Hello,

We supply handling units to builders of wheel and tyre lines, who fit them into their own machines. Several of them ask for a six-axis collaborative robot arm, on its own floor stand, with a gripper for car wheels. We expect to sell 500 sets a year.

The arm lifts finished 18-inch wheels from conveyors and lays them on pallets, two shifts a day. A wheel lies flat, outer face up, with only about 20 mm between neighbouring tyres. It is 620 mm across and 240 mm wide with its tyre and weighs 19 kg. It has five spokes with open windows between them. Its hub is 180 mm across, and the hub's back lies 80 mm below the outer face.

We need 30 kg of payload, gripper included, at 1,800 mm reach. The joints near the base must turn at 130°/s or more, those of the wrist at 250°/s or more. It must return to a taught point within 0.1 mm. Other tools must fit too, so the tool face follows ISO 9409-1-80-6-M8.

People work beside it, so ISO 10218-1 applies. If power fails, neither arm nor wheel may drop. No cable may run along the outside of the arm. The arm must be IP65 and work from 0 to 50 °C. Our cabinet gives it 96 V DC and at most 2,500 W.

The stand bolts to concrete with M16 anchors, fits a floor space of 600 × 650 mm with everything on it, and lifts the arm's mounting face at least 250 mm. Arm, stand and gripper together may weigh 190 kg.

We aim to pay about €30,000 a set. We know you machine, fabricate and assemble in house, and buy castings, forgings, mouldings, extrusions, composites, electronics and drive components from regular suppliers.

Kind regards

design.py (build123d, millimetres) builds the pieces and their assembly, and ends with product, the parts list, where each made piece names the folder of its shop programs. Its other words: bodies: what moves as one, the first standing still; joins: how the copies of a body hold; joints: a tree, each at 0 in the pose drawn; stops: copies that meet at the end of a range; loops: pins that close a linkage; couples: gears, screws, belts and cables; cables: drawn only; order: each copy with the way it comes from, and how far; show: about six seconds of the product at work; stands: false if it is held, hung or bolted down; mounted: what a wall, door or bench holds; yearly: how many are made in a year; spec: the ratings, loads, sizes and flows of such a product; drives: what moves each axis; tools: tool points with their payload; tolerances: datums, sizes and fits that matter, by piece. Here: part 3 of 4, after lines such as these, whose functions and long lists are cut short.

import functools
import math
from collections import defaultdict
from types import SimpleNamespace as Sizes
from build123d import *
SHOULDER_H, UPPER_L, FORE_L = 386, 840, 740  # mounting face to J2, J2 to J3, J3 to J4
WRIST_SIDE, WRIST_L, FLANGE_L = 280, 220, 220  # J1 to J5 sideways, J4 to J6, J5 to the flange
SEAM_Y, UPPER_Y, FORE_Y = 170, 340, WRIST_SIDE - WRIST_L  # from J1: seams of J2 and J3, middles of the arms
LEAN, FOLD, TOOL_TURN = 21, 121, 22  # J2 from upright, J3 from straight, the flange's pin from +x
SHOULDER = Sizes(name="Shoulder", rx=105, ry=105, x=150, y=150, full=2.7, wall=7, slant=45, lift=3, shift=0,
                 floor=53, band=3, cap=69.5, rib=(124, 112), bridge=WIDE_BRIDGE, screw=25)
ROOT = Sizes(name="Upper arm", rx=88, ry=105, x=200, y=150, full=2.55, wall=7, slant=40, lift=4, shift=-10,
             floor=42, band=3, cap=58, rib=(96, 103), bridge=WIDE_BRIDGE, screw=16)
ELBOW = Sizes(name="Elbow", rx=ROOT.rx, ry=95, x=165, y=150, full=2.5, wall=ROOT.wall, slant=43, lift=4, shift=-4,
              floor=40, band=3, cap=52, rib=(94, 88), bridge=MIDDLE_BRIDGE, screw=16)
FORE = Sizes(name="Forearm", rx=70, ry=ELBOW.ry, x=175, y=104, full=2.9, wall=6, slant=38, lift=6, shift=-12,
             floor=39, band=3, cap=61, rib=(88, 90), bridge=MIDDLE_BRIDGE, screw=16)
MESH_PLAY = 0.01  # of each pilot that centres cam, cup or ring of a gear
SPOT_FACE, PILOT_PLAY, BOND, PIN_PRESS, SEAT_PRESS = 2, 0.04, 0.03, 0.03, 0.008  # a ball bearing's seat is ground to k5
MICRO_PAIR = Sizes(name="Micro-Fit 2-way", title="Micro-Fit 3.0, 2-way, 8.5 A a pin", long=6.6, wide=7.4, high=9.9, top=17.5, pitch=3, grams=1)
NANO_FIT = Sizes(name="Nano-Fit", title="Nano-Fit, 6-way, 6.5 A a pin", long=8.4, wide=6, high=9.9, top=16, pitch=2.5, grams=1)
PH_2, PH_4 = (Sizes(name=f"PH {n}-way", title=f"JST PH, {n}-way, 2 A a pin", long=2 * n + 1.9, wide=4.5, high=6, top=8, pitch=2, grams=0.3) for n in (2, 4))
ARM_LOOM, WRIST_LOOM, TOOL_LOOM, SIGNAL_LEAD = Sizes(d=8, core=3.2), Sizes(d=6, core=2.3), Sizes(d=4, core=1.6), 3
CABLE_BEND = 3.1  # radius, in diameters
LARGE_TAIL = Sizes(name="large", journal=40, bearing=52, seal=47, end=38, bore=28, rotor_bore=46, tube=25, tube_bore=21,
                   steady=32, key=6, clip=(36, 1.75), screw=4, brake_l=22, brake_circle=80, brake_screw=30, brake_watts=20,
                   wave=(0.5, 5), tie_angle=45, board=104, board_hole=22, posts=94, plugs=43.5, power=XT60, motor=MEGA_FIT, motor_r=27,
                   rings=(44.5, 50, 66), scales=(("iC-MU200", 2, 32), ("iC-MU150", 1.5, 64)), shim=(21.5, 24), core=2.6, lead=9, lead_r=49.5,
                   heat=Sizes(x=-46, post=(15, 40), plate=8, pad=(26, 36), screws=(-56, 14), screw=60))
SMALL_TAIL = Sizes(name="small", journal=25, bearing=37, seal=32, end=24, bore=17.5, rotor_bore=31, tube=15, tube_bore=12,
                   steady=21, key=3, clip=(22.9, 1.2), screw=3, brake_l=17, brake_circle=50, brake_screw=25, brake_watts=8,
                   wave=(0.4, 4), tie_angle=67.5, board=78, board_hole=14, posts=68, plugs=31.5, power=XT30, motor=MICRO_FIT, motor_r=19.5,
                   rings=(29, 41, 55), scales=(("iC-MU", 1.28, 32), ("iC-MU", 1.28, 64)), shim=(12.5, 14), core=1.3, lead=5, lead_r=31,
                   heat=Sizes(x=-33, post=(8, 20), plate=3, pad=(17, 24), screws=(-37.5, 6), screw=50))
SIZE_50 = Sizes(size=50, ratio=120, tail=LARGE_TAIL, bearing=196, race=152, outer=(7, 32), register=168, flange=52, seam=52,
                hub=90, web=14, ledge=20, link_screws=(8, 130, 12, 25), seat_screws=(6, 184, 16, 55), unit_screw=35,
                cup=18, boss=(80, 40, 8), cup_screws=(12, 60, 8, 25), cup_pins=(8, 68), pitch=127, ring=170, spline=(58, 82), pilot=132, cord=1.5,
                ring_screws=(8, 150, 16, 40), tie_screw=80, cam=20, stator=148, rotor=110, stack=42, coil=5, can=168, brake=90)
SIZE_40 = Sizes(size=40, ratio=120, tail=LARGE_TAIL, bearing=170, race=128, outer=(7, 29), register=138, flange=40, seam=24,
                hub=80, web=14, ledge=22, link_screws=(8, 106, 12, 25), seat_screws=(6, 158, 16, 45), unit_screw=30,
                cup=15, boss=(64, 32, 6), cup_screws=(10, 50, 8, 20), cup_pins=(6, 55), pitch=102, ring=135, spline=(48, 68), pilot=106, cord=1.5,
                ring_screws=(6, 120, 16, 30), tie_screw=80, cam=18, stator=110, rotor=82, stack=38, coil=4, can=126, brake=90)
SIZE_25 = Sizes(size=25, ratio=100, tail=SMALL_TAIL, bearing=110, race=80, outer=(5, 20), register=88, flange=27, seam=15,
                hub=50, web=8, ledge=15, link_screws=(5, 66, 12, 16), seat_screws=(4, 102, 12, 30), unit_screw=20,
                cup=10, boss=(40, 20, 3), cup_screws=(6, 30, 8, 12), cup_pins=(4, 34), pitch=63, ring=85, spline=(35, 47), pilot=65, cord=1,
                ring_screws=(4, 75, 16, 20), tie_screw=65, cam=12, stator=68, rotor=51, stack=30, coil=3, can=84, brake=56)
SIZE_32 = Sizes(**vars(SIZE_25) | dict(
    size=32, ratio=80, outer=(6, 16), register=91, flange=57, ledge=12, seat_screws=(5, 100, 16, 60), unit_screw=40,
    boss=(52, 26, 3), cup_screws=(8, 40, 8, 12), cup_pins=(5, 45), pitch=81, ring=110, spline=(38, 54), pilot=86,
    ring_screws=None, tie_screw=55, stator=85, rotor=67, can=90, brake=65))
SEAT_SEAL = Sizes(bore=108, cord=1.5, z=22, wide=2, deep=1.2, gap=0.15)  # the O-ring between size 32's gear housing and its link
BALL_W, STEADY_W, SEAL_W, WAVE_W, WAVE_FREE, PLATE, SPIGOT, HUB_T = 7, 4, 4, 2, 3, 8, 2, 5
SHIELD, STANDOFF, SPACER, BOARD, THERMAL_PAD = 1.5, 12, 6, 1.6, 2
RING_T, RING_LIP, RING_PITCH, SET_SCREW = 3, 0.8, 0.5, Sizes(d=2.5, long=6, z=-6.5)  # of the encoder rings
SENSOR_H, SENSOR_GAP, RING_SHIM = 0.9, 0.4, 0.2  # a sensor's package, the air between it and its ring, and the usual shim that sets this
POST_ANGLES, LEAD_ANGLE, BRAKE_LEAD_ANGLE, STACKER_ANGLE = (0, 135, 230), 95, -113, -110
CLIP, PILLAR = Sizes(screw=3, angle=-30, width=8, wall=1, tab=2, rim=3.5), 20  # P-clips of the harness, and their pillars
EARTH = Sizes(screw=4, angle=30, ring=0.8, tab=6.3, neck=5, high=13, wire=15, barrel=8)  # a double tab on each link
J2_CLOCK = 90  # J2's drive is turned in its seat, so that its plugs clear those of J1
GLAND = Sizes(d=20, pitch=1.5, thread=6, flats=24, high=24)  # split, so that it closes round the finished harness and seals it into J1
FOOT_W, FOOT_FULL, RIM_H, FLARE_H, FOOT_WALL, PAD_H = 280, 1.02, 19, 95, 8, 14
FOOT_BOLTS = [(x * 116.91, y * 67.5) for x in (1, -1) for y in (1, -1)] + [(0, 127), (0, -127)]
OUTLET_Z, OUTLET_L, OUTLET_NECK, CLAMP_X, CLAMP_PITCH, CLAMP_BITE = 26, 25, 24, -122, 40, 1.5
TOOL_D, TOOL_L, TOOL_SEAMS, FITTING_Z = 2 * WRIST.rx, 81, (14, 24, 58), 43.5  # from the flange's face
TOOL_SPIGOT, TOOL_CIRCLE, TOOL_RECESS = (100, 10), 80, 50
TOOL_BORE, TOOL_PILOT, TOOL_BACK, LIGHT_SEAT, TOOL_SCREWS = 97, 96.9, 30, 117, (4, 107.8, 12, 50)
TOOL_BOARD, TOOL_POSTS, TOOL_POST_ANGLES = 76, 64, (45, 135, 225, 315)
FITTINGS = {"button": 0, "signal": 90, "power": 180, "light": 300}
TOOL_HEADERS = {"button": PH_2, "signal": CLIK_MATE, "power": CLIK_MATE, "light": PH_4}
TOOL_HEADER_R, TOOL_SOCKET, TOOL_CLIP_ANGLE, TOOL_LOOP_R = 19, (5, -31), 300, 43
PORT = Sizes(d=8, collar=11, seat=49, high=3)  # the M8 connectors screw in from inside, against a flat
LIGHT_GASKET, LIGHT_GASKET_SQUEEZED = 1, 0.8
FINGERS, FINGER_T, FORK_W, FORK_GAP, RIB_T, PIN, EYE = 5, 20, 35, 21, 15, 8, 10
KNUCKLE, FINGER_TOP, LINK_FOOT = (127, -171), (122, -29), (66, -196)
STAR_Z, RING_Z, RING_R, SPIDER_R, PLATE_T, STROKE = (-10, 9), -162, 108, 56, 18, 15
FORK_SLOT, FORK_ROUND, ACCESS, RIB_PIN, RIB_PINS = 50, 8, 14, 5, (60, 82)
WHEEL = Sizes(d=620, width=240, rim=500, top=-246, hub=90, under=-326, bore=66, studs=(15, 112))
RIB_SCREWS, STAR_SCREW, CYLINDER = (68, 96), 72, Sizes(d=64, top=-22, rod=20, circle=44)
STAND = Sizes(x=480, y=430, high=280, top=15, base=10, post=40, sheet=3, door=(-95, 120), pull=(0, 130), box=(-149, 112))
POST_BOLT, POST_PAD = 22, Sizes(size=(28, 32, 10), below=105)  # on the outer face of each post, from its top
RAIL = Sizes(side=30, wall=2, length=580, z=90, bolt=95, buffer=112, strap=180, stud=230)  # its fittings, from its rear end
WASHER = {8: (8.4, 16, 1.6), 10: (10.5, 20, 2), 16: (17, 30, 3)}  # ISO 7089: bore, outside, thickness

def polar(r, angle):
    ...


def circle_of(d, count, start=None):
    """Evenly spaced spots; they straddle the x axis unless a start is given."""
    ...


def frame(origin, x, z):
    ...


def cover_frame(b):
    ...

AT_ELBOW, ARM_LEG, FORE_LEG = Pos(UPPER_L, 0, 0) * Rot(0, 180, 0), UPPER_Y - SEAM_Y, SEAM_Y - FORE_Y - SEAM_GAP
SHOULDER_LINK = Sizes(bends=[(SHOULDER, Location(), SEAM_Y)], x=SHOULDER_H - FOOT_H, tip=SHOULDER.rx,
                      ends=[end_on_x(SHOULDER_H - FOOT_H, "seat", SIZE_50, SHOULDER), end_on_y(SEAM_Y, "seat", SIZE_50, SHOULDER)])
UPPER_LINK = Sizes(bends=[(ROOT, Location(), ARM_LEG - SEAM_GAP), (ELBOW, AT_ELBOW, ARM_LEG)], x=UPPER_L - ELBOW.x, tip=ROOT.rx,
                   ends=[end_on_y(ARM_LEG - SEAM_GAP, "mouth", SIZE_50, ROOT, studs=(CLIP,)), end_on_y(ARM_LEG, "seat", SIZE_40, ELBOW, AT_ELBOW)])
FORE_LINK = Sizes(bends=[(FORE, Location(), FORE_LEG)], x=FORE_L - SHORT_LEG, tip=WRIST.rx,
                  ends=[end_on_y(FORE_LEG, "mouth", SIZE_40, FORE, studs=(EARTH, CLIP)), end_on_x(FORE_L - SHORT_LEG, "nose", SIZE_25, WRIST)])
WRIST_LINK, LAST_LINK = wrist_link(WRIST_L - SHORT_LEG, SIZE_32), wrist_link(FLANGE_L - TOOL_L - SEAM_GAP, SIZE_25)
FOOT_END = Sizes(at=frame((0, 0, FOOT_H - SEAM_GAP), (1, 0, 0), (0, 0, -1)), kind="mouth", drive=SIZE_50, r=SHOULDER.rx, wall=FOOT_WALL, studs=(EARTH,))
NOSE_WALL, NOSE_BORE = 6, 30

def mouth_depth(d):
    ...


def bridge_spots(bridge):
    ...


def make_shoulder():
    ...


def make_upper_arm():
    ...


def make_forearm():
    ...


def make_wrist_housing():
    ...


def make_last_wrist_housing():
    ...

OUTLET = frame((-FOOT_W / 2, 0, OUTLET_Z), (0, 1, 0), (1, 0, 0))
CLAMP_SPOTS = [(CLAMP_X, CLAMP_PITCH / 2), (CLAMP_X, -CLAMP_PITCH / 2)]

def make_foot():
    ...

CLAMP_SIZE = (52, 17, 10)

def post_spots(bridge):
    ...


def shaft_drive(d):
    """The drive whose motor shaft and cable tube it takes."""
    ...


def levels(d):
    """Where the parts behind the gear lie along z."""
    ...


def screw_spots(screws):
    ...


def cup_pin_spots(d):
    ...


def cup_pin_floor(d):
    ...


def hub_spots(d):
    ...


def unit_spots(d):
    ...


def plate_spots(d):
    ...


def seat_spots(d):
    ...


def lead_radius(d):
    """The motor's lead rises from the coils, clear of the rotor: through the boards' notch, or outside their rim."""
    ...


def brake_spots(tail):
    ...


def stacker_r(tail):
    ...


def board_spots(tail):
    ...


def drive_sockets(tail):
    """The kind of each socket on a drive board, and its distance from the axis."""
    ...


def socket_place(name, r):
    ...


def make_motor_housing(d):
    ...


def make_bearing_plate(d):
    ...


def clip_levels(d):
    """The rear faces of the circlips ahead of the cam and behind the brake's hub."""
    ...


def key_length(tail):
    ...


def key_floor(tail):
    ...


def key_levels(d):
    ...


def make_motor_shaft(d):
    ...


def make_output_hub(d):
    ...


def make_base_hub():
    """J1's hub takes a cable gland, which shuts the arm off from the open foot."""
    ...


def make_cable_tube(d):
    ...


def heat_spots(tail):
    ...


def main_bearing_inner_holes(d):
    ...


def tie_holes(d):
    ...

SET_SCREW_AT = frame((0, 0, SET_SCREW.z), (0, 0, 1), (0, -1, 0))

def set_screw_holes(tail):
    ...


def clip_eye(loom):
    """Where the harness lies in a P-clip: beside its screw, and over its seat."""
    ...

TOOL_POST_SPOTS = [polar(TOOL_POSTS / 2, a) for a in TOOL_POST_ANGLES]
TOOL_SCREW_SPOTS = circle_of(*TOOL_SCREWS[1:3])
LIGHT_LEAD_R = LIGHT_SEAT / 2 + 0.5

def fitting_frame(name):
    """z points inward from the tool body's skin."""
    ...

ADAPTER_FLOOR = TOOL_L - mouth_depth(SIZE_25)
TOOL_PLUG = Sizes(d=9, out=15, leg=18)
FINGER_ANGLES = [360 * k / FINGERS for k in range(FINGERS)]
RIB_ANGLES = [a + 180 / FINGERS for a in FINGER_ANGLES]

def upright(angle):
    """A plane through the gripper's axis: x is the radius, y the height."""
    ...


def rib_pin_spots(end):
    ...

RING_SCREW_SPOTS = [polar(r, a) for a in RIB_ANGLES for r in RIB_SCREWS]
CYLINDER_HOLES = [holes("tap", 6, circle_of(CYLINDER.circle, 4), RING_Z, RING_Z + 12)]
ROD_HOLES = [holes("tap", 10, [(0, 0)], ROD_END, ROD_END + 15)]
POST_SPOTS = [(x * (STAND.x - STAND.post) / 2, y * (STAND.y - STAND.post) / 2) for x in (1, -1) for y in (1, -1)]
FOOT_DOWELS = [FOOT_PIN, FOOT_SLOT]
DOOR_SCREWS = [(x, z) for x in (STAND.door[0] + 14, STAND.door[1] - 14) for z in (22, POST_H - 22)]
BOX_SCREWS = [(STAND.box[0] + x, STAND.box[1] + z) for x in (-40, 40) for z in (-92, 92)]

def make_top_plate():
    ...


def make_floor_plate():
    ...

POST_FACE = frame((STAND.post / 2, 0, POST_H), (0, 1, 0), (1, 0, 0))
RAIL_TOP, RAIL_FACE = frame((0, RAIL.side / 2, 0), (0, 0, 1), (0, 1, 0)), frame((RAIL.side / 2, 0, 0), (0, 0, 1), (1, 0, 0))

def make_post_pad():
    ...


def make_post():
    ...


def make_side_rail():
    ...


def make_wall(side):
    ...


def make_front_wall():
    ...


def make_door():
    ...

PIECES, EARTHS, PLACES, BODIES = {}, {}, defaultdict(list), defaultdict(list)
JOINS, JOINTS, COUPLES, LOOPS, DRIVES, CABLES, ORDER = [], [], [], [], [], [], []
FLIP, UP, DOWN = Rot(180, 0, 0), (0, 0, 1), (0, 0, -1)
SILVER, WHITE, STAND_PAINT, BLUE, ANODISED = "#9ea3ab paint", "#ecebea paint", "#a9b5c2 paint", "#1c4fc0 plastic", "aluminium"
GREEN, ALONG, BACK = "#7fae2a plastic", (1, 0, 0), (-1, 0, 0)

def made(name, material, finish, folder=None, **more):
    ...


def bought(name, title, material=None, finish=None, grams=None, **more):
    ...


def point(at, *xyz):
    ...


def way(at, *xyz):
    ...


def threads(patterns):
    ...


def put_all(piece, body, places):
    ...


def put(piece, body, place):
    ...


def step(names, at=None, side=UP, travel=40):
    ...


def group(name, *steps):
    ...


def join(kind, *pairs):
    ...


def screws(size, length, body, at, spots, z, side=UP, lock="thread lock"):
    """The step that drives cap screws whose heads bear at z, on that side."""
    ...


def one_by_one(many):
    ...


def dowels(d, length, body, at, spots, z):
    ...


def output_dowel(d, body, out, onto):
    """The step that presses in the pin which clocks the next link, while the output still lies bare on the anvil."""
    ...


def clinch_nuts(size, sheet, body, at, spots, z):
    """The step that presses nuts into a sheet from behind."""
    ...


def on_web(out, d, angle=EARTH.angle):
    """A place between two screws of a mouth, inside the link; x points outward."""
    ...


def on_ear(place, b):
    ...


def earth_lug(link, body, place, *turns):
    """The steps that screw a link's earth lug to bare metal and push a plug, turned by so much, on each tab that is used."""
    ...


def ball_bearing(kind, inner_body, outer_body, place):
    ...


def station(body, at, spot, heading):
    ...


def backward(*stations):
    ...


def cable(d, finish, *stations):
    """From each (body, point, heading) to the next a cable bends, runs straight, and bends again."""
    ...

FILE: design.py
def connector(c, body, place, board, kind="upright"):
    socket = put(bought(f"{c.name} socket, {kind}", f"{kind} board socket {c.title}", "PA6", "black plastic", c.grams), body, place)
    plug = put(bought(f"{c.name} plug", f"keyed plug {c.title}", "PA6", "grey plastic", c.grams), body, place)
    join("solder", (socket, board))
    join("press", (plug, socket))  # its latch or its sprung contacts hold it
    return Sizes(socket=socket, plug=plug, at=place, entry=station(body, place, (0, 0, c.top), DOWN))


def spacers(body, at, spots, z, high=SPACER):
    thread = [{"male": True, "d": 3, "pitch": 0.5, "from": [0, 0, 0], "to": [0, 0, -SPACER]},
              {"male": False, "d": 3, "pitch": 0.5, "from": [0, 0, high], "to": [0, 0, high - SPACER + 0.7]}]
    piece = bought(f"Spacer M3x{high}", f"hex spacer M3x{high} male-female", "brass C360", "brass", threads=thread)
    return step(put_all(piece, body, [at * Pos(x, y, z) for x, y in spots]), at, UP, 8)


def p_clip(loom, body, place, screwed=True):
    """The steps that clamp the harness, and its way through the clip."""
    clip = put(bought(f"P-clip {loom.d}", f"nylon P-clip for a {loom.d} mm cable, M3", "PA6", "black plastic"), body, place)
    steps = [step(clip, place, UP, 8)] + ([screws(3, 6, body, place, [(0, 0)], CLIP.tab)] if screwed else [])
    return steps, [station(body, place, (side * CLIP.width / 2, *clip_eye(loom)), ALONG) for side in (-1, 1)]


def web_clip(j, loom, angle=CLIP.angle, high=PILLAR, turn=10):
    """A clip on a pillar inside the mouth that a drive turns."""
    foot = on_web(j.out, j.d, angle)
    steps, through = p_clip(loom, j.moves, foot * Pos(0, 0, high) * Rot(0, 0, turn))
    return [spacers(j.moves, foot, [(0, 0)], 0, high), *steps], through


def cable_guard(bore, body, place, holder):
    guard = put(bought(f"Cable guard {bore}", f"rubber cable grommet, {bore} mm inside", "rubber NBR", "black rubber"), body, place)
    join("press", (guard, holder))
    return step(guard, place, DOWN)


# At the joint: lasting and peak N m (motor x ratio x 0.8, or the gear's limit if that is less, rounded down) and degrees a second.
RATINGS = {
    50: Sizes(rated=1055, peak=1400, speed=150, brake=13, motor="96 V, 11 N m, 16 N m peak, 3000 rpm", grams=(2150, 2250, 420, 1700, 1080, 2200, 1260, 850)),
    40: Sizes(rated=570, peak=800, speed=200, brake=7, motor="96 V, 6 N m, 9 N m peak, 4000 rpm", grams=(1350, 1550, 220, 900, 580, 1050, 760, 850)),
    32: Sizes(rated=210, peak=280, speed=300, brake=3, motor="96 V, 3.3 N m, 4.4 N m peak, 4000 rpm", grams=(360, 325, 90, 450, 350, 420, 390, 320)),
    25: Sizes(rated=140, peak=200, speed=300, brake=2, motor="96 V, 1.75 N m, 2.7 N m peak, 5000 rpm", grams=(420, 460, 45, 220, 155, 310, 290, 220))}


def ring_thread(tail, male, face=0):
    return [{"male": male, "d": tail.tube, "pitch": RING_PITCH, "from": [0, 0, face - RING_LIP], "to": [0, 0, face - RING_T - male]}]


def plan_gear(j):
    """The steps from the main bearing to the rigid ring, which goes over the cup while that is still round."""
    d, t, n, grams, base = j.d, j.d.tail, j.d.size, RATINGS[j.d.size].grams, j.moves == "base"
    title = f"crossed roller bearing {d.boss[1]}x{d.bearing}x{d.outer[1]} with mounting holes, sealed"  # a bearing maker's, to drawing
    j.inner = put(bought(f"Main bearing {n} inner ring", title, "bearing steel 100Cr6", "steel", grams[0],
                         threads=threads(main_bearing_inner_holes(d))), j.moves, j.out)
    outer = put(bought(f"Main bearing {n} outer ring", title, "bearing steel 100Cr6", "steel", grams[1]), j.on, j.at)
    j.cup = put(bought(f"Flexspline {n}", j.gear, "alloy steel 42CrMo4", "steel", grams[2]), j.moves, j.out)
    hub = put(made("Base hub" if base else f"Output hub {n}", "aluminium 6061-T6", ANODISED), j.moves, j.out)
    tube = put(made(f"Cable tube {shaft_drive(d).size}", "aluminium 6061-T6", ANODISED, threads=ring_thread(t, True, levels(d).rings - RING_SHIM)), j.moves, j.out)
    case = put(made(f"Gear housing {n}", "aluminium 6061-T6", ANODISED), j.on, j.at)
    spline = put(bought(f"Circular spline {n}", j.gear, "ductile iron", "blackened steel", grams[3], threads=threads(tie_holes(d))), j.on, j.at)
    rings = put_all(bought(f"Gear O-ring {n}", f"ORING {d.pilot}x{d.cord}", "rubber NBR"), j.on, [j.at * Pos(0, 0, face - 0.4 * d.cord) for face in d.spline])
    pins = dowels(d.cup_pins[0], 2 * d.cup_pins[0], j.moves, j.out, cup_pin_spots(d), cup_pin_floor(d))
    join("glue", (tube, hub))
    join("press", *[(pin, j.inner) for pin in pins])
    mouth = j.out * Pos(0, 0, -HUB_T)
    if base:
        neck = [{"male": True, "d": GLAND.d, "pitch": GLAND.pitch, "from": [0, 0, 0], "to": [0, 0, -GLAND.thread]}]
        gland = bought("Base gland", f"split cable gland M20 x 1.5, IP67, slit insert for {ARM_LOOM.d} mm", "PC", "grey plastic", 12, threads=neck)
        lining, j.gland = [], step(put(gland, j.moves, mouth * FLIP), mouth, DOWN)  # it goes in once the harness is through
    else:
        lining = [cable_guard(t.tube_bore, j.moves, mouth, hub)]
    united = screws(4, d.unit_screw, j.on, j.at, unit_spots(d), d.outer[0], DOWN)
    meshed = step(group(f"{j.name} rigid ring", step(spline), step(rings[0], j.at, DOWN), step(rings[1], j.at)), j.at, UP, levels(d).rings)
    if d is SIZE_32:
        seal = put(bought(f"Seat O-ring {n}", f"ORING {SEAT_SEAL.bore}x{SEAT_SEAL.cord}", "rubber NBR"), j.on, j.at * Pos(0, 0, SEAT_SEAL.z))
        closing = [step(seal, j.at), meshed, united]
    else:
        closing = [united, meshed, screws(d.ring_screws[0], d.ring_screws[3], j.on, j.at, screw_spots(d.ring_screws), d.spline[1])]
    return [step([j.inner, outer]), step(pins, j.out), output_dowel(d, j.moves, j.out, j.inner),
            step(hub, j.out, DOWN), screws(t.screw, 10, j.moves, j.out, hub_spots(d), -HUB_T, DOWN),
            step(j.cup, j.out), screws(d.cup_screws[0], d.cup_screws[3], j.moves, j.out, screw_spots(d.cup_screws), d.cup + d.boss[2]),
            step(tube, j.out, UP, 100), *lining, step(case, j.at, UP, levels(d).rings), *closing]


def plan_motor(j):
    """The motor with its cam, which is turned into the cup last. The rear bearing takes the gear's thrust both ways; the front one floats on its spring."""
    d, t, n, z, rating = j.d, j.d.tail, j.d.size, levels(j.d), RATINGS[j.d.size]
    level = lambda depth: j.at * Pos(0, 0, depth)
    motor, kind = f"frameless servo motor {d.stator}x{d.stack} with thermistor, {rating.motor}", "6808" if t is LARGE_TAIL else "6805"
    housing = put(made(f"Motor housing {n}", "aluminium 6061-T6", ANODISED), j.on, j.at)
    j.stator = put(bought(f"Stator {n}", motor, "electrical steel M270-35A", "copper", rating.grams[5]), j.on, level(z.stack))
    j.magnets = put(bought(f"Rotor {n}", motor, "mild steel S235", "blackened steel", rating.grams[6]), j.rotor, level(z.stack))
    shaft = put(made(f"Motor shaft {shaft_drive(d).size}", "alloy steel 42CrMo4", "steel"), j.rotor, j.at)
    front, rear = (ball_bearing(kind, j.rotor, j.on, level(face - BALL_W)) for face in (z.floor, z.brake))
    seal = put(bought(f"Shaft seal {t.name}", f"radial shaft lip seal {t.journal}x{t.seal}x4 FKM", "rubber FKM", "black rubber"), j.on, level(z.seal))
    spring = put(bought(f"Wave washer {t.name}", f"bearing preload wave washer {t.bearing}, {t.wave[0]} thick, {t.wave[1]} waves, {WAVE_FREE} free",
                        "spring steel", "steel", flexible=True), j.on, level(z.spring))
    plate = put(made(f"Bearing plate {n}", "aluminium 6061-T6", ANODISED), j.on, level(z.plate))
    keys = put_all(bought(f"Key {t.name}", f"parallel key DIN 6885 A {t.key}x{t.key}x{key_length(t)}", "steel C45", "steel"), j.rotor,
                   [j.at * Pos(key_floor(t), 0, depth) for depth in key_levels(d)])
    j.cam = put(bought(f"Wave generator {n}", j.gear, "alloy steel 42CrMo4", "steel", rating.grams[4]), j.rotor, j.at)
    clips = put_all(bought(f"Circlip {t.name}", f"circlip DIN 471 {t.end}", "spring steel", "blackened steel", flexible=True), j.rotor,
                    [level(depth) for depth in clip_levels(d)])
    sleeve = put(bought(f"Lead sleeve {t.name}", f"silicone insulating sleeving, {t.lead} outside", "silicone", "white plastic"), j.on,
                 level(z.plate) * Pos(*polar(lead_radius(d), LEAD_ANGLE)))
    title = f"spring-applied holding brake {rating.brake} N m, 96 V {t.brake_watts} W, floating disc on a square hub, bore {t.end}"
    brake = put(bought(f"Brake {n}", title, "mild steel S235", "zinc steel", rating.grams[7]), j.on, level(z.brake))
    hub, disc = (put(bought(f"Brake {part} {n}", title, "steel C45", "blackened steel"), j.rotor, level(z.brake)) for part in ("hub", "disc"))
    shield = put(made(f"Magnetic shield {t.name}", "galvanised steel DX51D", "zinc steel"), j.on, level(z.shield))
    posts = put_all(bought("Standoff", f"STANDOFF M3x{STANDOFF}"), j.on, [j.at * Pos(x, y, z.shield) for x, y in board_spots(t)])
    join("glue", (j.stator, housing), (j.magnets, shaft))
    join("press", (front[0], shaft), (rear[0], shaft), (sleeve, plate))
    join("press", (seal, housing), *[(key, shaft) for key in keys])  # both are tight, and drawn at the size of their seats
    join("press", *[(post, shield) for post in posts])  # they clinch themselves into the sheet
    rotor = group(f"{j.name} rotor", step(shaft), step(j.magnets, j.at, UP, 100), step(front, j.at, DOWN, 50))
    lid = group(f"{j.name} bearing plate", step(plate), step(sleeve, j.at))
    carrier = group(f"{j.name} shield", step(shield), step(posts, j.at, DOWN))
    return group(f"{j.name} motor", step(housing), step(seal, j.at, UP, 80), step(spring, j.at, UP, 80), step(j.stator, j.at, UP, 70), step(rotor, j.at, UP, 110),
                 step(lid, j.at, UP, 50), step(rear, j.at, UP, 50), step(keys, j.at, ALONG, 80), step([brake, disc, hub], j.at, UP, 50), step(clips[1], j.at),
                 step(carrier, j.at), screws(t.screw, t.brake_screw, j.on, j.at, brake_spots(t), z.shield + SHIELD), step(j.cam, j.at, DOWN), step(clips[0], j.at, DOWN))

def plan_tail(j):
    """The steps for encoders and boards. Nothing here is bonded, so that brake and motor come off again."""
    t, z = j.d.tail, levels(j.d)
    level = lambda depth: j.at * Pos(0, 0, depth)
    steady = ball_bearing("6705" if t is LARGE_TAIL else "6702", j.moves, j.rotor, level(z.shaft - STEADY_W))
    titles = [f"magnetic nonius encoder ring {d}, {pairs} pole pairs of {pole} mm poles" for d, (_, pole, pairs) in zip(t.rings[::2], t.scales)]
    slow = put(bought(f"Output encoder ring {t.name}", titles[0], "stainless steel 430", "blackened steel", threads=ring_thread(t, False)), j.moves, level(z.rings))
    fast = put(bought(f"Motor encoder ring {t.name}", titles[1], "stainless steel 430", "blackened steel", threads=threads(set_screw_holes(t))), j.rotor, level(z.rings))
    shim = put(bought(f"Encoder shim {t.name}", f"shim ring {t.shim[0]}x{t.shim[1]}, 0.1 to 0.5 thick", "stainless steel 304", "steel"), j.moves,
               level(z.rings - RING_LIP - RING_SHIM))
    side = level(z.rings) * SET_SCREW_AT * Pos(0, 0, (t.end - PILOT_PLAY) / 2 + SET_SCREW.long)
    grub = put(bought("Set screw, thread lock", f"ISO4026 M{SET_SCREW.d}x{SET_SCREW.long}"), j.rotor, side)
    reader = put(made(f"Encoder board {t.name}", "FR4", "green plastic"), j.on, level(z.encoder))
    stacker = put(bought("Board stacker", "board-to-board connector pair, 10-way, 1.27 pitch, 6 high", "PA6", "black plastic", 1), j.on,
                  level(z.encoder + BOARD) * Rot(0, 0, STACKER_ANGLE) * Pos(stacker_r(t), 0))
    board = put(made(f"Drive board {t.name}", "FR4", "green plastic"), j.on, level(z.board))
    j.ports = {name: connector(c, j.on, level(z.top) * socket_place(name, r), board) for name, (c, r) in drive_sockets(t).items()}
    join("solder", (stacker, reader))
    lower = group(f"{j.name} encoder board", step(reader), step(stacker, j.at))
    upper = group(f"{j.name} drive board", step(board), step([port.socket for port in j.ports.values()], j.at))
    return [step(steady, j.at), step(fast, j.at), step(grub, side, UP, 7), step(shim, j.at), step(slow, j.at), step(lower, j.at),
            spacers(j.on, j.at, board_spots(t), z.encoder + BOARD), step(upper, j.at), screws(3, 6, j.on, j.at, board_spots(t)[1:], z.top),
            *plan_cooling(j), step([j.ports[name].plug for name in ("motor", "brake", "sensor")], j.at)]


def plan_cooling(j):
    """A pad, a plate and a post lead the heat of the transistors into the bearing plate."""
    t, z, metal = j.d.tail, levels(j.d), "aluminium 6061-T6"
    post = put(made(f"Heat post {t.name}", metal, ANODISED), j.on, j.at * Pos(0, 0, z.brake))
    plate = put(made(f"Heat plate {t.name}", metal, ANODISED), j.on, j.at * Pos(0, 0, z.top + THERMAL_PAD))
    pad = put(bought(f"Thermal pad {t.name}", f"self-adhesive insulating thermal pad {t.heat.pad[0]} x {t.heat.pad[1]}, 6 W/mK", "silicone", "grey rubber"),
              j.on, j.at * Pos(0, 0, z.top))
    join("glue", (pad, plate))
    return [step(post, j.at, UP, 60), step(group(f"{j.name} heat plate", step(plate), step(pad, j.at, DOWN)), j.at),
            screws(t.screw, t.heat.screw, j.on, j.at, heat_spots(t), z.top + THERMAL_PAD + t.heat.plate)]


def plan_leads(j):
    """The six cores of the motor lie round the thermistor's lead in their sleeve; the brake's lead passes outside the boards."""
    t, z, motor = j.d.tail, levels(j.d), j.ports["motor"]
    coils, sleeve, pitch = z.stack + j.d.stack + j.d.coil - z.top, lead_radius(j.d) - t.motor_r, t.motor.pitch
    knee = t.motor.top - (lead_radius(j.d) - t.lead_r) / 2
    for x, y in circle_of(2 * t.core, 6):
        contact = (pitch * round(x / t.core), math.copysign(pitch / 2, -y), t.motor.top)
        cable(t.core, "orange rubber", *[station(j.on, motor.at, (x, sleeve + y, high), UP) for high in (coils, knee + 1.2 * (y + t.core))],
              station(j.on, motor.at, contact, DOWN))
    cable(t.core, "white rubber", *[station(j.on, motor.at, (0, sleeve, high), UP) for high in (coils, PH_2.top)], j.ports["sensor"].entry)
    side = j.at * Rot(0, 0, BRAKE_LEAD_ANGLE)
    cable(2, "red rubber", station(j.on, side, (j.d.brake / 2, 0, z.shield - 7), ALONG),
          *[station(j.on, side, (t.board / 2 + 1.6, 0, high), UP) for high in (z.shield - 0.8, z.top + MICRO_PAIR.top)], j.ports["brake"].entry)


def plan_joint(name, on, moves, seat, out, d, angle=0, limit=360):
    """One drive, built aside. seat: the end of the link that carries it; out: the output face."""
    j = Sizes(name=name, on=on, moves=moves, rotor=f"{name} rotor", d=d, at=seat * Pos(0, 0, -d.seam), out=out,
              gear=f"strain wave gear set, cup type, high-torque series, size {d.size}, ratio {d.ratio}")
    j.group = group(f"{name} drive", *plan_gear(j), step(plan_motor(j), j.at, UP, levels(d).rings),
                    screws(4, d.tie_screw, on, j.at, plate_spots(d), levels(d).brake), *plan_tail(j))
    rating, axis = RATINGS[d.size], way(j.at, *DOWN)
    parent, child, sense = (moves, on, -1) if moves == "base" else (on, moves, 1)
    JOINTS.append({"name": name, "type": "hinge", "on": parent, "moves": child, "at": point(j.at, 0, 0, d.cup), "axis": axis * sense,
                   "range": [-limit - angle, limit - angle]})
    JOINTS.append({"name": j.rotor, "type": "hinge", "on": on, "moves": j.rotor, "at": point(j.at, 0, 0, levels(d).stack), "axis": axis})
    COUPLES.append({"follows": j.rotor, "drive": name, "ratio": -d.ratio, "between": [j.cam, j.cup], "unit": True})
    DRIVES.append({"joint": name, "by": [j.stator, j.magnets], "rated": rating.rated, "peak": rating.peak, "speed": rating.speed, "brake": True})
    plan_leads(j)
    return j


# Metal faces that are screwed together and border the outside get anaerobic flange sealant
def fit_drive(j):
    d = j.d
    return [step(j.group, j.at, DOWN, levels(d).board + 30), screws(d.seat_screws[0], d.seat_screws[3], j.on, j.at, seat_spots(d), d.outer[0], DOWN)]


def fit_link(name, link, body, out, d, *more):
    """The steps that set a link's mouth over an output's pin and screw it on. Once the link's own drive is in, a short-arm key reaches the screws."""
    size, _, _, length = d.link_screws
    seal = put(made(f"Seam seal {d.size}", "rubber NBR", "grey rubber"), body, out * Pos(0, 0, mouth_depth(d) - SEAL_W))
    join("press", (seal, link))
    sealed = group(name, step(link), step(seal, out), *more)
    return [step(sealed, out, DOWN, d.seam + 20), screws(size, length, body, out, screw_spots(d.link_screws), -d.web, DOWN)]


def fit_harness(j, tube, link=None):
    """The steps that clamp the harness to a drive's pillar and plug it in. tube, link: the looms on its two sides."""
    t, top = j.d.tail, levels(j.d).top
    foot, steps = j.at * Pos(*board_spots(t)[0], top), []
    if link:
        lower, j.to_link = p_clip(link, j.on, foot * Pos(0, 0, SPACER), screwed=False)
        steps += [spacers(j.on, foot, [(0, 0)], 0), *lower]
        foot *= Pos(0, 0, SPACER + CLIP.tab)
    upper, j.to_tube = p_clip(tube, j.on, foot * Pos(0, 0, PILLAR) * Rot(0, 0, 180 - math.degrees(math.asin(2 * clip_eye(tube)[0] / t.posts))))
    j.to_tube += [station(j.on, j.at, (0, 0, top), DOWN), station(j.moves, j.out, (0, 0, -HUB_T), DOWN)]
    plugs = [port.plug for name, port in j.ports.items() if name.startswith(("link", "tube"))]
    path = [way(j.at, 0, 0, t.power.high)] + [way(j.at, -40, 0, 40)] * (t is SMALL_TAIL)  # in a wrist they come in under the rim
    return [*steps, spacers(j.on, foot, [(0, 0)], 0, PILLAR), *upper, {"put": plugs, "path": path}]


def break_out(j, side, loom, earth):
    """Past a clip the harness parts into its signal lead, power pair and earth core, each with a loop of slack to its plug, but for the earth core on the tube's side."""
    (body, spot, heading), = backward((j.to_tube if side == "tube" else j.to_link)[0])
    aside = heading.cross(way(j.at, *UP)) if side == "tube" else way(j.at, *UP)
    loop = lambda d: [(body, spot, heading), (body, spot + (heading + aside) * CABLE_BEND * d, aside)]
    cable(SIGNAL_LEAD, "grey rubber", *loop(SIGNAL_LEAD), j.ports[f"{side} signal"].entry)
    if loom is not TOOL_LOOM:  # the tool end gets no 96 V; a blind plug shuts J6's socket
        cable(loom.core, "red rubber", *loop(loom.core), j.ports[f"{side} power"].entry)
    cable(loom.core, GREEN, *loop(loom.core)[:1 + (side == "link")], earth)


def output_in(place, end):
    return place * end.at * Pos(0, 0, mouth_depth(end.drive)) * FLIP


def fit_covers(link, casting, body, place, paint):
    steps = []
    for b, at, _ in link.bends:
        at, bridge = place * at * cover_frame(b), b.bridge
        arch = put(made(f"Cover bridge {bridge.name}", "galvanised steel DX51D", "zinc steel"), body, at)
        gasket = put(made(f"{b.name} gasket", "foam", "grey rubber"), body, at)  # closed-cell EPDM, self-adhesive
        cover, cap = (put(made(f"{b.name} {part}", "ABS", paint), body, at) for part in ("cover", "cap"))
        seal = put(made(f"{b.name} cap seal", "silicone", BLUE), body, at)
        join("glue", (gasket, casting))
        join("snap", (cap, cover))
        nutted = group(f"bridge of {cover}", step(arch), clinch_nuts(bridge.screw, arch, body, at, post_spots(bridge), bridge.high - bridge.sheet))
        steps += [step(nutted, at, UP, 50), screws(bridge.screw, 10, body, at, bridge_spots(bridge), bridge.sheet), step(gasket, at, UP, 50),
                  step(cover, at, UP, 50), screws(bridge.screw, b.screw, body, at, post_spots(bridge), b.floor, lock="nylon patch"),
                  step(seal, at), step(cap, at)]
    return steps


def washered(name, title, place):
    """The steps for an M8 bolt or nut of the pedestal on its washer."""
    return [step(put(bought("Washer M8", "ISO7089 M8"), "base", place), place), step(put(bought(name, title), "base", place * Pos(0, 0, WASHER[8][2])), place, UP, 52)]


def plan_pedestal():
    here, steel = Location(), "mild steel S235"
    floor = put(made("Floor plate", steel, STAND_PAINT), "base", here)
    corners = [Pos(x, y, STAND.base) * Rot(0, 0, 180 * (x < 0)) for x, y in POST_SPOTS]
    posts = put_all(made("Corner post", steel, STAND_PAINT), "base", corners)
    pads = put_all(made("Post pad", steel, STAND_PAINT), "base", [at * POST_FACE * Pos(0, -POST_PAD.below) for at in corners])
    face = lambda angle, depth: Rot(0, 0, angle) * Pos(0, STAND.sheet + 5 - depth / 2, STAND.base) * Rot(90, 0, 0)
    sides = [("Front wall", face(0, STAND.y)), ("Rear wall", face(180, STAND.y)), ("Side wall", face(90, STAND.x)), ("Side wall", face(270, STAND.x))]
    walls, front = [put(made(name, steel, STAND_PAINT), "base", at) for name, at in sides], sides[0][1]
    door = put(made("Door", steel, STAND_PAINT), "base", front * Pos(0, 0, STAND.sheet))
    pull = put(bought("Door pull", "recessed push-in pull 74 x 44", "ABS", "black plastic"), "base", front * Pos(*STAND.pull, 2 * STAND.sheet))
    box = put(bought("Junction box", "flanged junction box 84 x 168 x 56 with sockets and glands", "aluminium A380", "#7d8794 paint", 1100), "base",
              front * Pos(*STAND.box, STAND.sheet))
    top = put(made("Top plate", steel, STAND_PAINT), "base", Pos(0, 0, STAND.high - STAND.top))
    washers = put_all(bought("Washer M16", "ISO7089 M16"), "base", [Pos(x, y, STAND.high) for x, y in POST_SPOTS])
    bolts = put_all(bought("Bolt M16x40", "ISO4017 M16x40"), "base", [Pos(x, y, STAND.high + WASHER[16][2]) for x, y in POST_SPOTS])
    pins = dowels(8, 16, "base", here, FOOT_DOWELS, STAND.high - 9)
    rail_at = Pos((STAND.x + RAIL.side) / 2, STAND.y / 2, RAIL.z) * Rot(90, 0, 0)
    rail, rail_ends = put(made("Side rail", steel, STAND_PAINT), "base", rail_at), [rail_at * FLIP, rail_at * Pos(0, 0, RAIL.length)]
    plugs = put_all(bought("Rail plug", f"ribbed end plug for square tube {RAIL.side}", "LDPE", "grey plastic"), "base", rail_ends)
    strap = put(bought("Rail strap", f"band clamp for square tube {RAIL.side}", steel, "blackened steel"), "base", rail_at * Pos(0, 0, RAIL.strap))
    buffer = put(bought("Rail buffer", "push-in rubber buffer 20 x 5", "rubber EPDM", "black rubber"), "base", rail_at * RAIL_FACE * Pos(RAIL.buffer, 0))
    join("clamp", (strap, rail))
    join("press", (buffer, rail))
    join("weld", (rail, posts[0]), (rail, posts[1]), *zip(pads, posts))
    join("weld", *[(piece, floor) for piece in posts + walls])  # MIG fillets
    join("weld", *[(walls[w], posts[p]) for w, pair in enumerate(((1, 3), (0, 2), (0, 1), (2, 3))) for p in pair])
    join("press", *[(pin, top) for pin in pins], *[(plug, rail) for plug in plugs])
    join("press", (pull, door))  # it clips in behind the sheet
    nutted = group("front wall", step(walls[0]), clinch_nuts(5, walls[0], "base", front, DOOR_SCREWS + BOX_SCREWS, 0))
    strapped, fittings = group("rail", step(rail), step(strap, rail_at, DOWN, RAIL.strap + 20)), [step(buffer, here, ALONG)]
    for at in corners:
        fittings += washered("Bolt M8x12", "ISO4017 M8x12", at * POST_FACE * Pos(0, -POST_BOLT))
    over, under = rail_at * RAIL_TOP, rail_at * RAIL_TOP * Pos(0, 0, -RAIL.side) * FLIP
    for along, head, nut in ((RAIL.bolt, over, under), (RAIL.stud, under, over)):
        fittings += washered("Bolt M8x50", "ISO4017 M8x50", head * Pos(along, 0)) + washered("Nut M8", "ISO4032 M8", nut * Pos(along, 0))
    return [step(floor), step(posts, here), *[step(wall, at) for wall, (_, at) in zip([nutted, *walls[1:]], sides)], step(strapped, here, ALONG),
            *[step(pad, at, ALONG) for pad, at in zip(pads, corners)], *[step(plug, at) for plug, at in zip(plugs, rail_ends)], *fittings,
            step(top, here), step(washers, here), step(bolts, here, UP, 50), step(pins, here),
            step(door, front), screws(5, 10, "base", front, DOOR_SCREWS, 2 * STAND.sheet),
            step(pull, front), step(box, front), screws(5, 10, "base", front, BOX_SCREWS, 2 * STAND.sheet)]


def plan_tool_end(j, at):
    body, metal = "tool", "aluminium 6061-T6"
    adapter, case, flange = (put(made(name, metal, ANODISED), body, at) for name in ("Tool adapter", "Tool body", "Tool flange"))
    window = put(made("Light ring", "PC", "white plastic"), body, at)
    strip = put(bought("Light strip", "flexible RGB LED strip ring, 24 V 1 W", "silicone", "white plastic", 6), body, at)
    board, top = put(made("Tool board", "FR4", "green plastic"), body, at * Pos(0, 0, TOOL_BACK + SPACER)), TOOL_BACK + SPACER + BOARD
    inlet = connector(NANO_FIT, body, at * frame((*TOOL_SOCKET, top + NANO_FIT.wide / 2), (0, -1, 0), BACK), board, "right-angle")
    ports = {name: connector(TOOL_HEADERS[name], body, at * Rot(0, 0, a - 90) * Pos(0, TOOL_HEADER_R, top), board) for name, a in FITTINGS.items()}
    gaskets = put_all(made("Light gasket", "silicone", "white plastic"), body, [at * Pos(0, 0, z) for z in (TOOL_SEAMS[0], TOOL_SEAMS[1] - LIGHT_GASKET)])
    neck = lambda d: [{"male": True, "d": d, "pitch": 1, "from": [0, 0, 1], "to": [0, 0, 13]}]
    fittings = {"button": bought("Teach button", "sealed push button, 12 mm, 24 V, with leads", "stainless steel 304", "steel", 8, threads=neck(12)),
                "signal": bought("Tool connector A", "M8 8-pin rear-mounted panel socket with leads, IP67, 24 V 3 A", "brass C360", "nickel", 6, threads=neck(PORT.d)),
                "power": bought("Tool connector B", "M8 8-pin rear-mounted panel plug with leads, IP67, 24 V 3 A", "brass C360", "nickel", 6, threads=neck(PORT.d))}
    fitted = {name: put(piece, body, at * fitting_frame(name)) for name, piece in fittings.items()}
    join("glue", (strip, flange))
    for name in fitted:
        rear = 13 if name == "button" else TOOL_D / 2 - PORT.seat + PORT.high
        cable(1.6, "grey rubber", *[station(body, at * fitting_frame(name), (0, 0, z), UP) for z in (rear, TOOL_D / 2 - TOOL_BOARD / 2)], ports[name].entry)
    groove = at * Rot(0, 0, FITTINGS["light"])
    cable(1.6, "grey rubber", *[station(body, groove, (LIGHT_LEAD_R, 0, z), UP) for z in (TOOL_SEAMS[1] - 1, TOOL_BACK)],
          station(body, groove, (TOOL_BORE / 2, 0, TOOL_BACK + 5), BACK), ports["light"].entry)

    # The harness is clamped to the adapter and then lies three quarters round the bore, so that the tool end can be held off to plug it.
    clamped, through = web_clip(j, TOOL_LOOM, -TOOL_CLIP_ANGLE, SPACER, -90)
    earthed, level = earth_lug(adapter, body, on_web(j.out, j.d, -EARTH.angle), 0), ADAPTER_FLOOR - HUB_T - CABLE_BEND * TOOL_LOOM.d
    around = lambda angle, r=TOOL_LOOP_R, heading=(0, 1, 0): station(body, at * Rot(0, 0, angle), (r, 0, level), heading)
    cable(TOOL_LOOM.d, "black rubber", *j.to_tube, around(TOOL_CLIP_ANGLE - 60, 16, ALONG), *through)
    cable(SIGNAL_LEAD, "grey rubber", through[1], *[around(angle) for angle in range(0, 200, 45)], inlet.entry)
    cable(TOOL_LOOM.core, GREEN, through[1], EARTHS[adapter][0])

    wired = group("tool board", step(board), step([port.socket for port in (inlet, *ports.values())], at), step(inlet.plug, inlet.at, UP, 15))
    barrel = group("tool body", step(case), *[step(copy, at * fitting_frame(name), DOWN if name == "button" else UP, 25) for name, copy in fitted.items()])
    end = group("tool end", step(flange), step(strip, at), step(gaskets[0], at), step(window, at), step(gaskets[1], at),
                spacers(body, at, TOOL_POST_SPOTS, TOOL_BACK), step(wired, at), screws(3, 6, body, at, TOOL_POST_SPOTS, top), step(barrel, at),
                step([port.plug for port in ports.values()], at))
    return [*fit_link("tool adapter", adapter, body, j.out, j.d), *earthed, *clamped, step(end, at, DOWN),
            screws(TOOL_SCREWS[0], TOOL_SCREWS[3], body, at, TOOL_SCREW_SPOTS, TOOL_SPIGOT[1] + 4.5, DOWN)]


def plan_gripper(at):
    metal, dark = "aluminium 6061-T6", "#55585c paint"
    plate = put(made("Gripper plate", metal, ANODISED), "tool", at)
    ribs = put_all(made("Gripper rib", metal, dark), "tool", [at * upright(a) for a in RIB_ANGLES])
    hub = put(made("Gripper ring", metal, ANODISED), "tool", at * Pos(0, 0, KNUCKLE[1]))
    title = "electric cylinder actuator with encoder and self-locking lead screw, 24 V 2 A, 1500 N"
    cylinder = put(bought("Gripper cylinder", title, metal, "steel", 1300, threads=threads(CYLINDER_HOLES)), "tool", at)
    rod = put(bought("Gripper cylinder rod", title, "stainless steel 304", "chrome", 200, threads=threads(ROD_HOLES)), "spider", at)
    spider = put(made("Gripper spider", metal, ANODISED), "spider", at * Pos(0, 0, LINK_FOOT[1]))
    JOINTS.append({"name": "grip", "type": "slide", "on": "tool", "moves": "spider", "at": point(at, 0, 0, RING_Z), "axis": way(at, *DOWN), "range": [0, STROKE]})
    DRIVES.append({"joint": "grip", "by": [cylinder, rod], "rated": 1500, "peak": 2000, "speed": 10,
                   "brake": True})  # no brake, but its screw locks itself
    pinned = []
    for rib, above, below in zip(ribs, *[dowels(RIB_PIN, 2 * RIB_PIN, "tool", at, rib_pin_spots(k), z - RIB_PIN) for k, z in enumerate((STAR_Z[0], RING_Z))]):
        join("press", (above, rib), (below, rib))
        pinned.append(step(group(f"pinned {rib}", step(rib), step(above, at), step(below, at, DOWN)), at))
    pin = dowels(8, 16, "tool", at, [(TOOL_CIRCLE / 2, 0)], -9)
    join("press", (pin[0], plate))
    steps = [step(hub), step([cylinder, rod], at, UP, 50), *pinned, screws(6, 20, "tool", at, RING_SCREW_SPOTS + circle_of(CYLINDER.circle, 4), RING_Z - 10, DOWN),
             step(plate, at), screws(6, 20, "tool", at, [polar(STAR_SCREW, a) for a in RIB_ANGLES], 0), step(pin, at), step(spider, at, DOWN),
             screws(10, 30, "spider", at, [(0, 0)], LINK_FOOT[1] - PLATE_T / 2, DOWN)]
    lean = math.degrees(math.atan2(FINGER_TOP[1] - LINK_FOOT[1], FINGER_TOP[0] - LINK_FOOT[0]))
    for k, angle in enumerate(FINGER_ANGLES, 1):
        plane, fingers, links = at * upright(angle), f"finger {k}", f"push link {k}"
        finger = put(made("Finger", metal, ANODISED), fingers, plane)
        link = put(made("Push link", metal, ANODISED), links, plane * Pos(*LINK_FOOT) * Rot(0, 0, lean))
        pins = [dowels(PIN, FORK_W, body, plane, [spot], -FORK_W / 2)[0] for body, spot in (("spider", LINK_FOOT), ("tool", KNUCKLE), (links, FINGER_TOP))]
        join("press", *zip(pins, (spider, hub, link)))
        JOINTS.append({"name": fingers, "type": "hinge", "on": "tool", "moves": fingers, "at": point(plane, *KNUCKLE), "axis": way(plane, *UP)})
        JOINTS.append({"name": links, "type": "hinge", "on": "spider", "moves": links, "at": point(plane, *LINK_FOOT), "axis": way(plane, *UP)})
        LOOPS.append({"between": [links, fingers], "at": point(plane, *FINGER_TOP), "axis": way(plane, *UP)})
        steps += [step(link, plane, (1, 0, 0), 90), step(pins[0], plane), step(finger, plane, (1, 0, 0)), step(pins[1:], plane)]
    cage = group("gripper", *steps)
    side, out = at * Rot(0, 0, FITTINGS["signal"]), TOOL_D / 2 + TOOL_PLUG.out
    plug = put(bought("Gripper plug", "M8 8-pin angled cable plug, IP67, 24 V 3 A", "PA6", "black plastic", 6), "tool", at * fitting_frame("signal"))
    join("press", (plug, "Tool connector A-1"))  # its knurled nut is screwed on
    cable(4, "black rubber", station("tool", side, (out, 0, FITTING_Z - TOOL_PLUG.leg), DOWN), station("tool", side, (out, 0, STAR_Z[0]), DOWN),
          station("tool", side, (CYLINDER.d / 2, 0, CYLINDER.top - 7), BACK))
    middle = at * Pos(0, 0, WHEEL.top - WHEEL.width / 2)
    wheel = put(bought("Car wheel", "five-spoke alloy car wheel, 18 inch", "aluminium A356", ANODISED, 10000, prop=True), "tool", middle)
    tyre = put(bought("Car tyre", "car tyre 235/35 R18", "rubber NR", "black rubber", 9000, prop=True), "tool", middle)
    join("press", (tyre, wheel))  # its beads are levered over the rim and held by air
    load = group("wheel", step(wheel), step(tyre, at, DOWN, 260))  # the fingers are opened for this step, and closed after it
    return [step(cage, at, DOWN), screws(8, 25, "tool", at, circle_of(TOOL_CIRCLE, 6), STAR_Z[0], DOWN) | {"travel": 30 - LINK_FOOT[1]},
            step(plug, at * fitting_frame("signal"), DOWN), step(load, at, DOWN, 90)]


# ---------------------------------------------------------------- the arm in its pose
ON_STAND = Pos(0, 0, STAND.high)
AT_J2 = ON_STAND * Pos(0, 0, SHOULDER_H)
AFTER_J2 = AT_J2 * Rot(0, LEAN, 0)
AFTER_J3 = AFTER_J2 * Pos(0, 0, UPPER_L) * Rot(0, FOLD, 0)
LEVEL = 90 - LEAN - FOLD  # J4 keeps J5 level
AFTER_J4 = AFTER_J3 * Pos(0, WRIST_SIDE, FORE_L) * Rot(0, LEVEL, 0)
AFTER_J5 = AFTER_J4 * Pos(0, 0, WRIST_L) * Rot(0, 0, -90)
SHOULDER_AT = AT_J2 * frame((0, 0, 0), DOWN, (1, 0, 0))
UPPER_AT = AFTER_J2 * frame((0, UPPER_Y, 0), UP, (1, 0, 0))
FORE_AT = AFTER_J3 * frame((0, FORE_Y, 0), UP, (-1, 0, 0))
WRIST_AT = [AFTER_J3 * frame((0, FORE_Y, FORE_L), DOWN, (1, 0, 0)), AFTER_J4 * frame((0, 0, 0), (0, -1, 0), (-1, 0, 0)),
            AFTER_J5 * frame((0, 0, 0), DOWN, (1, 0, 0))]
TOOL_AT = Pos(point(AFTER_J5, 0, FLANGE_L, 0)) * Rot(0, 0, TOOL_TURN)

def plan_robot():
    stand, cast = plan_pedestal(), "aluminium A356"
    foot = put(made("Foot", cast, SILVER), "base", ON_STAND)
    shoulder = put(made("Shoulder", cast, SILVER), "shoulder", SHOULDER_AT)
    upper = put(made("Upper arm", cast, SILVER), "upper arm", UPPER_AT)
    fore = put(made("Forearm", cast, WHITE), "forearm", FORE_AT)
    wrist_bodies, wrist_links = ("forearm", "wrist 1", "wrist 2"), (WRIST_LINK, WRIST_LINK, LAST_LINK)
    wrists = [put(made(name, cast, WHITE), body, at) for name, body, at in zip(("Wrist housing", "Wrist housing", "Last wrist housing"), wrist_bodies, WRIST_AT)]
    mouths = [output_in(at, link.ends[0]) for at, link in zip(WRIST_AT, wrist_links)]
    seats = [at * link.ends[1].at for at, link in zip(WRIST_AT, wrist_links)]
    j1 = plan_joint("J1", "shoulder", "base", SHOULDER_AT * SHOULDER_LINK.ends[0].at, output_in(ON_STAND, FOOT_END), SIZE_50)
    j2 = plan_joint("J2", "shoulder", "upper arm", SHOULDER_AT * SHOULDER_LINK.ends[1].at * Rot(0, 0, J2_CLOCK), output_in(UPPER_AT, UPPER_LINK.ends[0]),
                    SIZE_50, LEAN)
    j3 = plan_joint("J3", "upper arm", "forearm", UPPER_AT * UPPER_LINK.ends[1].at, output_in(FORE_AT, FORE_LINK.ends[0]), SIZE_40, -FOLD, 163)
    j4 = plan_joint("J4", "forearm", "wrist 1", seats[0], mouths[1], SIZE_32, LEVEL)
    j5 = plan_joint("J5", "wrist 1", "wrist 2", seats[1], mouths[2], SIZE_32, -90)
    j6 = plan_joint("J6", "wrist 2", "tool", seats[2], TOOL_AT * Pos(0, 0, ADAPTER_FLOOR), SIZE_25)

    outlet = put(bought("Base connector", "arm cable connector, 96 V 30 A with earth, 24 V, two stop lines and bus, in a rubber sleeve", "rubber CR", "black rubber", 90),
                 "base", ON_STAND * OUTLET)
    clamp = put(made("Cable clamp", "aluminium 6061-T6", ANODISED), "base", ON_STAND * frame((CLAMP_X, 0, OUTLET_Z), (0, 1, 0), (1, 0, 0)))
    join("press", (outlet, foot))
    wired = [step(outlet, ON_STAND * OUTLET, DOWN), step(clamp, ON_STAND, DOWN),
             screws(4, 25, "base", ON_STAND, CLAMP_SPOTS, OUTLET_Z - CLAMP_SIZE[1], DOWN)]
    column = group("column", step(shoulder), *fit_drive(j1), *fit_drive(j2), *earth_lug(shoulder, "shoulder", on_ear(SHOULDER_AT, SHOULDER), 180, 180),
                   *fit_link("foot", foot, "base", j1.out, SIZE_50, *wired), *earth_lug(foot, "base", on_web(j1.out, SIZE_50), 0),
                   j1.gland, *fit_harness(j1, ARM_LOOM), *fit_harness(j2, ARM_LOOM))
    washers = put_all(bought("Washer M10", "ISO7089 M10"), "base", [ON_STAND * Pos(x, y, PAD_H - SPOT_FACE) for x, y in FOOT_BOLTS])
    (root_clip, past_root), (fore_clip, past_fore) = web_clip(j2, ARM_LOOM), web_clip(j3, WRIST_LOOM)
    nose = FORE_AT * FORE_LINK.ends[1].at * Pos(0, 0, -SIZE_25.seam - HUB_T)
    steps = [*stand, step(column, ON_STAND), *one_by_one(step(washers, ON_STAND, UP, FLARE_H)),
             *one_by_one(screws(10, 30, "base", ON_STAND, FOOT_BOLTS, PAD_H - SPOT_FACE + WASHER[10][2]) | {"travel": FLARE_H}),
             *fit_link("upper arm", upper, "upper arm", j2.out, SIZE_50), *root_clip, *fit_drive(j3),
             *earth_lug(upper, "upper arm", on_ear(UPPER_AT * AT_ELBOW, ELBOW), 180, 180), *fit_harness(j3, WRIST_LOOM, ARM_LOOM),
             *fit_link("forearm", fore, "forearm", j3.out, SIZE_40, output_dowel(SIZE_25, "forearm", mouths[0], fore),
                       cable_guard(NOSE_BORE - 2, "forearm", nose, fore)), *fore_clip,
             *earth_lug(fore, "forearm", on_web(j3.out, SIZE_40), 0)]
    for k, (j, loom) in enumerate(((j4, WRIST_LOOM), (j5, WRIST_LOOM), (j6, TOOL_LOOM))):
        steps += [*fit_link(f"{j.name} housing", wrists[k], wrist_bodies[k], mouths[k], SIZE_25),
                  *earth_lug(wrists[k], wrist_bodies[k], on_web(mouths[k], SIZE_25), 0, 180), *fit_drive(j), *fit_harness(j, loom, WRIST_LOOM)]
    steps += plan_tool_end(j6, TOOL_AT)
    steps += fit_covers(SHOULDER_LINK, shoulder, "shoulder", SHOULDER_AT, SILVER) + fit_covers(UPPER_LINK, upper, "upper arm", UPPER_AT, SILVER)
    for link, casting, body, at in ((FORE_LINK, fore, "forearm", FORE_AT), *zip(wrist_links, wrists, wrist_bodies, WRIST_AT)):
        steps += fit_covers(link, casting, body, at, WHITE)
    steps += plan_gripper(TOOL_AT)
    ORDER.extend(steps)

    # Each section of the harness is made and tested whole; its plugs pass the tubes one behind the other. Its fine-stranded cores lie loose
    # in a braided sleeve and twist from clip to clip. A section, and the power pair at its ends, are each drawn as one cable
    cable(ARM_LOOM.d, "black rubber", *j1.to_tube, station("base", j1.out, (0, 0, -HUB_T - GLAND.high), DOWN),
          *[station("base", ON_STAND * OUTLET, (0, 0, z), DOWN) for z in (26, 1 - OUTLET_L)])
    cable(ARM_LOOM.core, "red rubber", *backward(j1.ports["link power"].entry), j2.ports["link power"].entry)
    cable(SIGNAL_LEAD, "grey rubber", *backward(j1.ports["link signal"].entry), j2.ports["link signal"].entry)
    cable(ARM_LOOM.d, "black rubber", *j2.to_tube, *past_root, station("upper arm", UPPER_AT, (ROOT.x, 0, 0), ALONG), *backward(*j3.to_link))
    cable(WRIST_LOOM.d, "black rubber", *j3.to_tube, *past_fore, station("forearm", FORE_AT, (FORE.x, 0, 0), ALONG),
          station("forearm", nose, (0, 0, 0), DOWN), *backward(*j4.to_link))
    for before, j in ((j4, j5), (j5, j6)):
        cable(WRIST_LOOM.d, "black rubber", *before.to_tube, *backward(*j.to_link))

    # Earth goes from lug to lug, so that no bearing carries it.
    cable(ARM_LOOM.core, GREEN, station("base", ON_STAND * OUTLET, (0, 7, 26), UP), EARTHS[foot][0])
    cable(WRIST_LOOM.core, GREEN, past_fore[1], EARTHS[fore][0])
    for j, earth in zip((j1, j2), EARTHS[shoulder]):
        break_out(j, "tube", ARM_LOOM, earth)
    for j, link, before, after in zip((j3, j4, j5, j6), (upper, *wrists), (ARM_LOOM, *[WRIST_LOOM] * 3), (*[WRIST_LOOM] * 3, TOOL_LOOM)):
        break_out(j, "link", before, EARTHS[link][0])
        break_out(j, "tube", after, EARTHS[link][1])


plan_robot()


def drive_tolerances(d):
    """What centres the mesh and carries the rotor."""
    z, t = levels(d), d.tail

    def coaxial(seat, *fits, zone=0.025):
        """Datum A at (radius, z), then each fit as (diameter, z, band); the first is datum B."""
        features = [{"at": [0, size / 2, level], "size": band, "position": zone, "ra": 0.8} for size, level, band in fits]
        return {"general": "ISO 2768-fH", "datums": [[0, *seat], features[0]["at"]], "features": features}

    hub = coaxial((d.boss[1] / 2 + 3, 0), (d.boss[1] - MESH_PLAY, d.cup / 2, "h6"), (d.hub - PILOT_PLAY, -HUB_T / 2, "h7"))
    return {f"Gear housing {d.size}": coaxial((d.register / 2 + 2, d.outer[1]), (d.register - MESH_PLAY, d.outer[1] - 0.7, "h6"), (d.pilot, d.spline[0] - 2, "H6")),
            f"Motor housing {d.size}": coaxial((d.pilot / 2 + 1, z.wall), (d.pilot - MESH_PLAY, z.wall - 0.7, "h6"), (t.bearing, z.floor - BALL_W / 2, "H6"),
                                               (d.stator, z.plate - SPIGOT, "H6"), zone=0.03 if d is SIZE_50 else 0.025),
            f"Bearing plate {d.size}": coaxial((d.stator / 2 + 1, 0), (d.stator - MESH_PLAY, -0.7, "h6"), (t.bearing, PLATE - BALL_W / 2, "H6")),
            f"Motor shaft {shaft_drive(d).size}": coaxial((t.journal / 2 + 1, z.brake - BALL_W), (t.journal + SEAT_PRESS, z.brake - BALL_W / 2, "js5"),
                                                          (t.journal + SEAT_PRESS, z.floor - BALL_W / 2, "js5"), (t.end - MESH_PLAY, z.cam + d.cam / 2, "h5")),
            **dict.fromkeys([f"Output hub {d.size}"] + ["Base hub"] * (d is SIZE_50), hub)}


def copies(piece, shape):
    return [place * shape for place in PLACES[piece]]


if __name__ == "__main__":
    assembly = Compound(children=[
        *copies("Floor plate", make_floor_plate()),  # Floor plate
        *copies("Corner post", make_post()),  # Corner post
        *copies("Post pad", make_post_pad()),  # Post pad
        *copies("Front wall", make_front_wall()),  # Front wall
        *copies("Rear wall", make_wall(STAND.x)),  # Rear wall
        *copies("Side wall", make_wall(STAND.y)),  # Side wall
        *copies("Door", make_door()),  # Door
        *copies("Top plate", make_top_plate()),  # Top plate
        *copies("Side rail", make_side_rail()),  # Side rail
        *copies("Foot", make_foot()),  # Foot
        *copies("Shoulder", make_shoulder()),  # Shoulder
        *copies("Upper arm", make_upper_arm()),  # Upper arm
        *copies("Forearm", make_forearm()),  # Forearm
        *copies("Wrist housing", make_wrist_housing()),  # Wrist housing
        *copies("Last wrist housing", make_last_wrist_housing()),  # Last wrist housing
        *copies("Base hub", make_base_hub()),  # Base hub
        *copies("Output hub 50", make_output_hub(SIZE_50)),  # Output hub 50
        *copies("Cable tube 50", make_cable_tube(SIZE_50)),  # Cable tube 50
        *copies("Motor housing 50", make_motor_housing(SIZE_50)),  # Motor housing 50
        *copies("Motor shaft 50", make_motor_shaft(SIZE_50)),  # Motor shaft 50
        *copies("Bearing plate 50", make_bearing_plate(SIZE_50)),  # Bearing plate 50
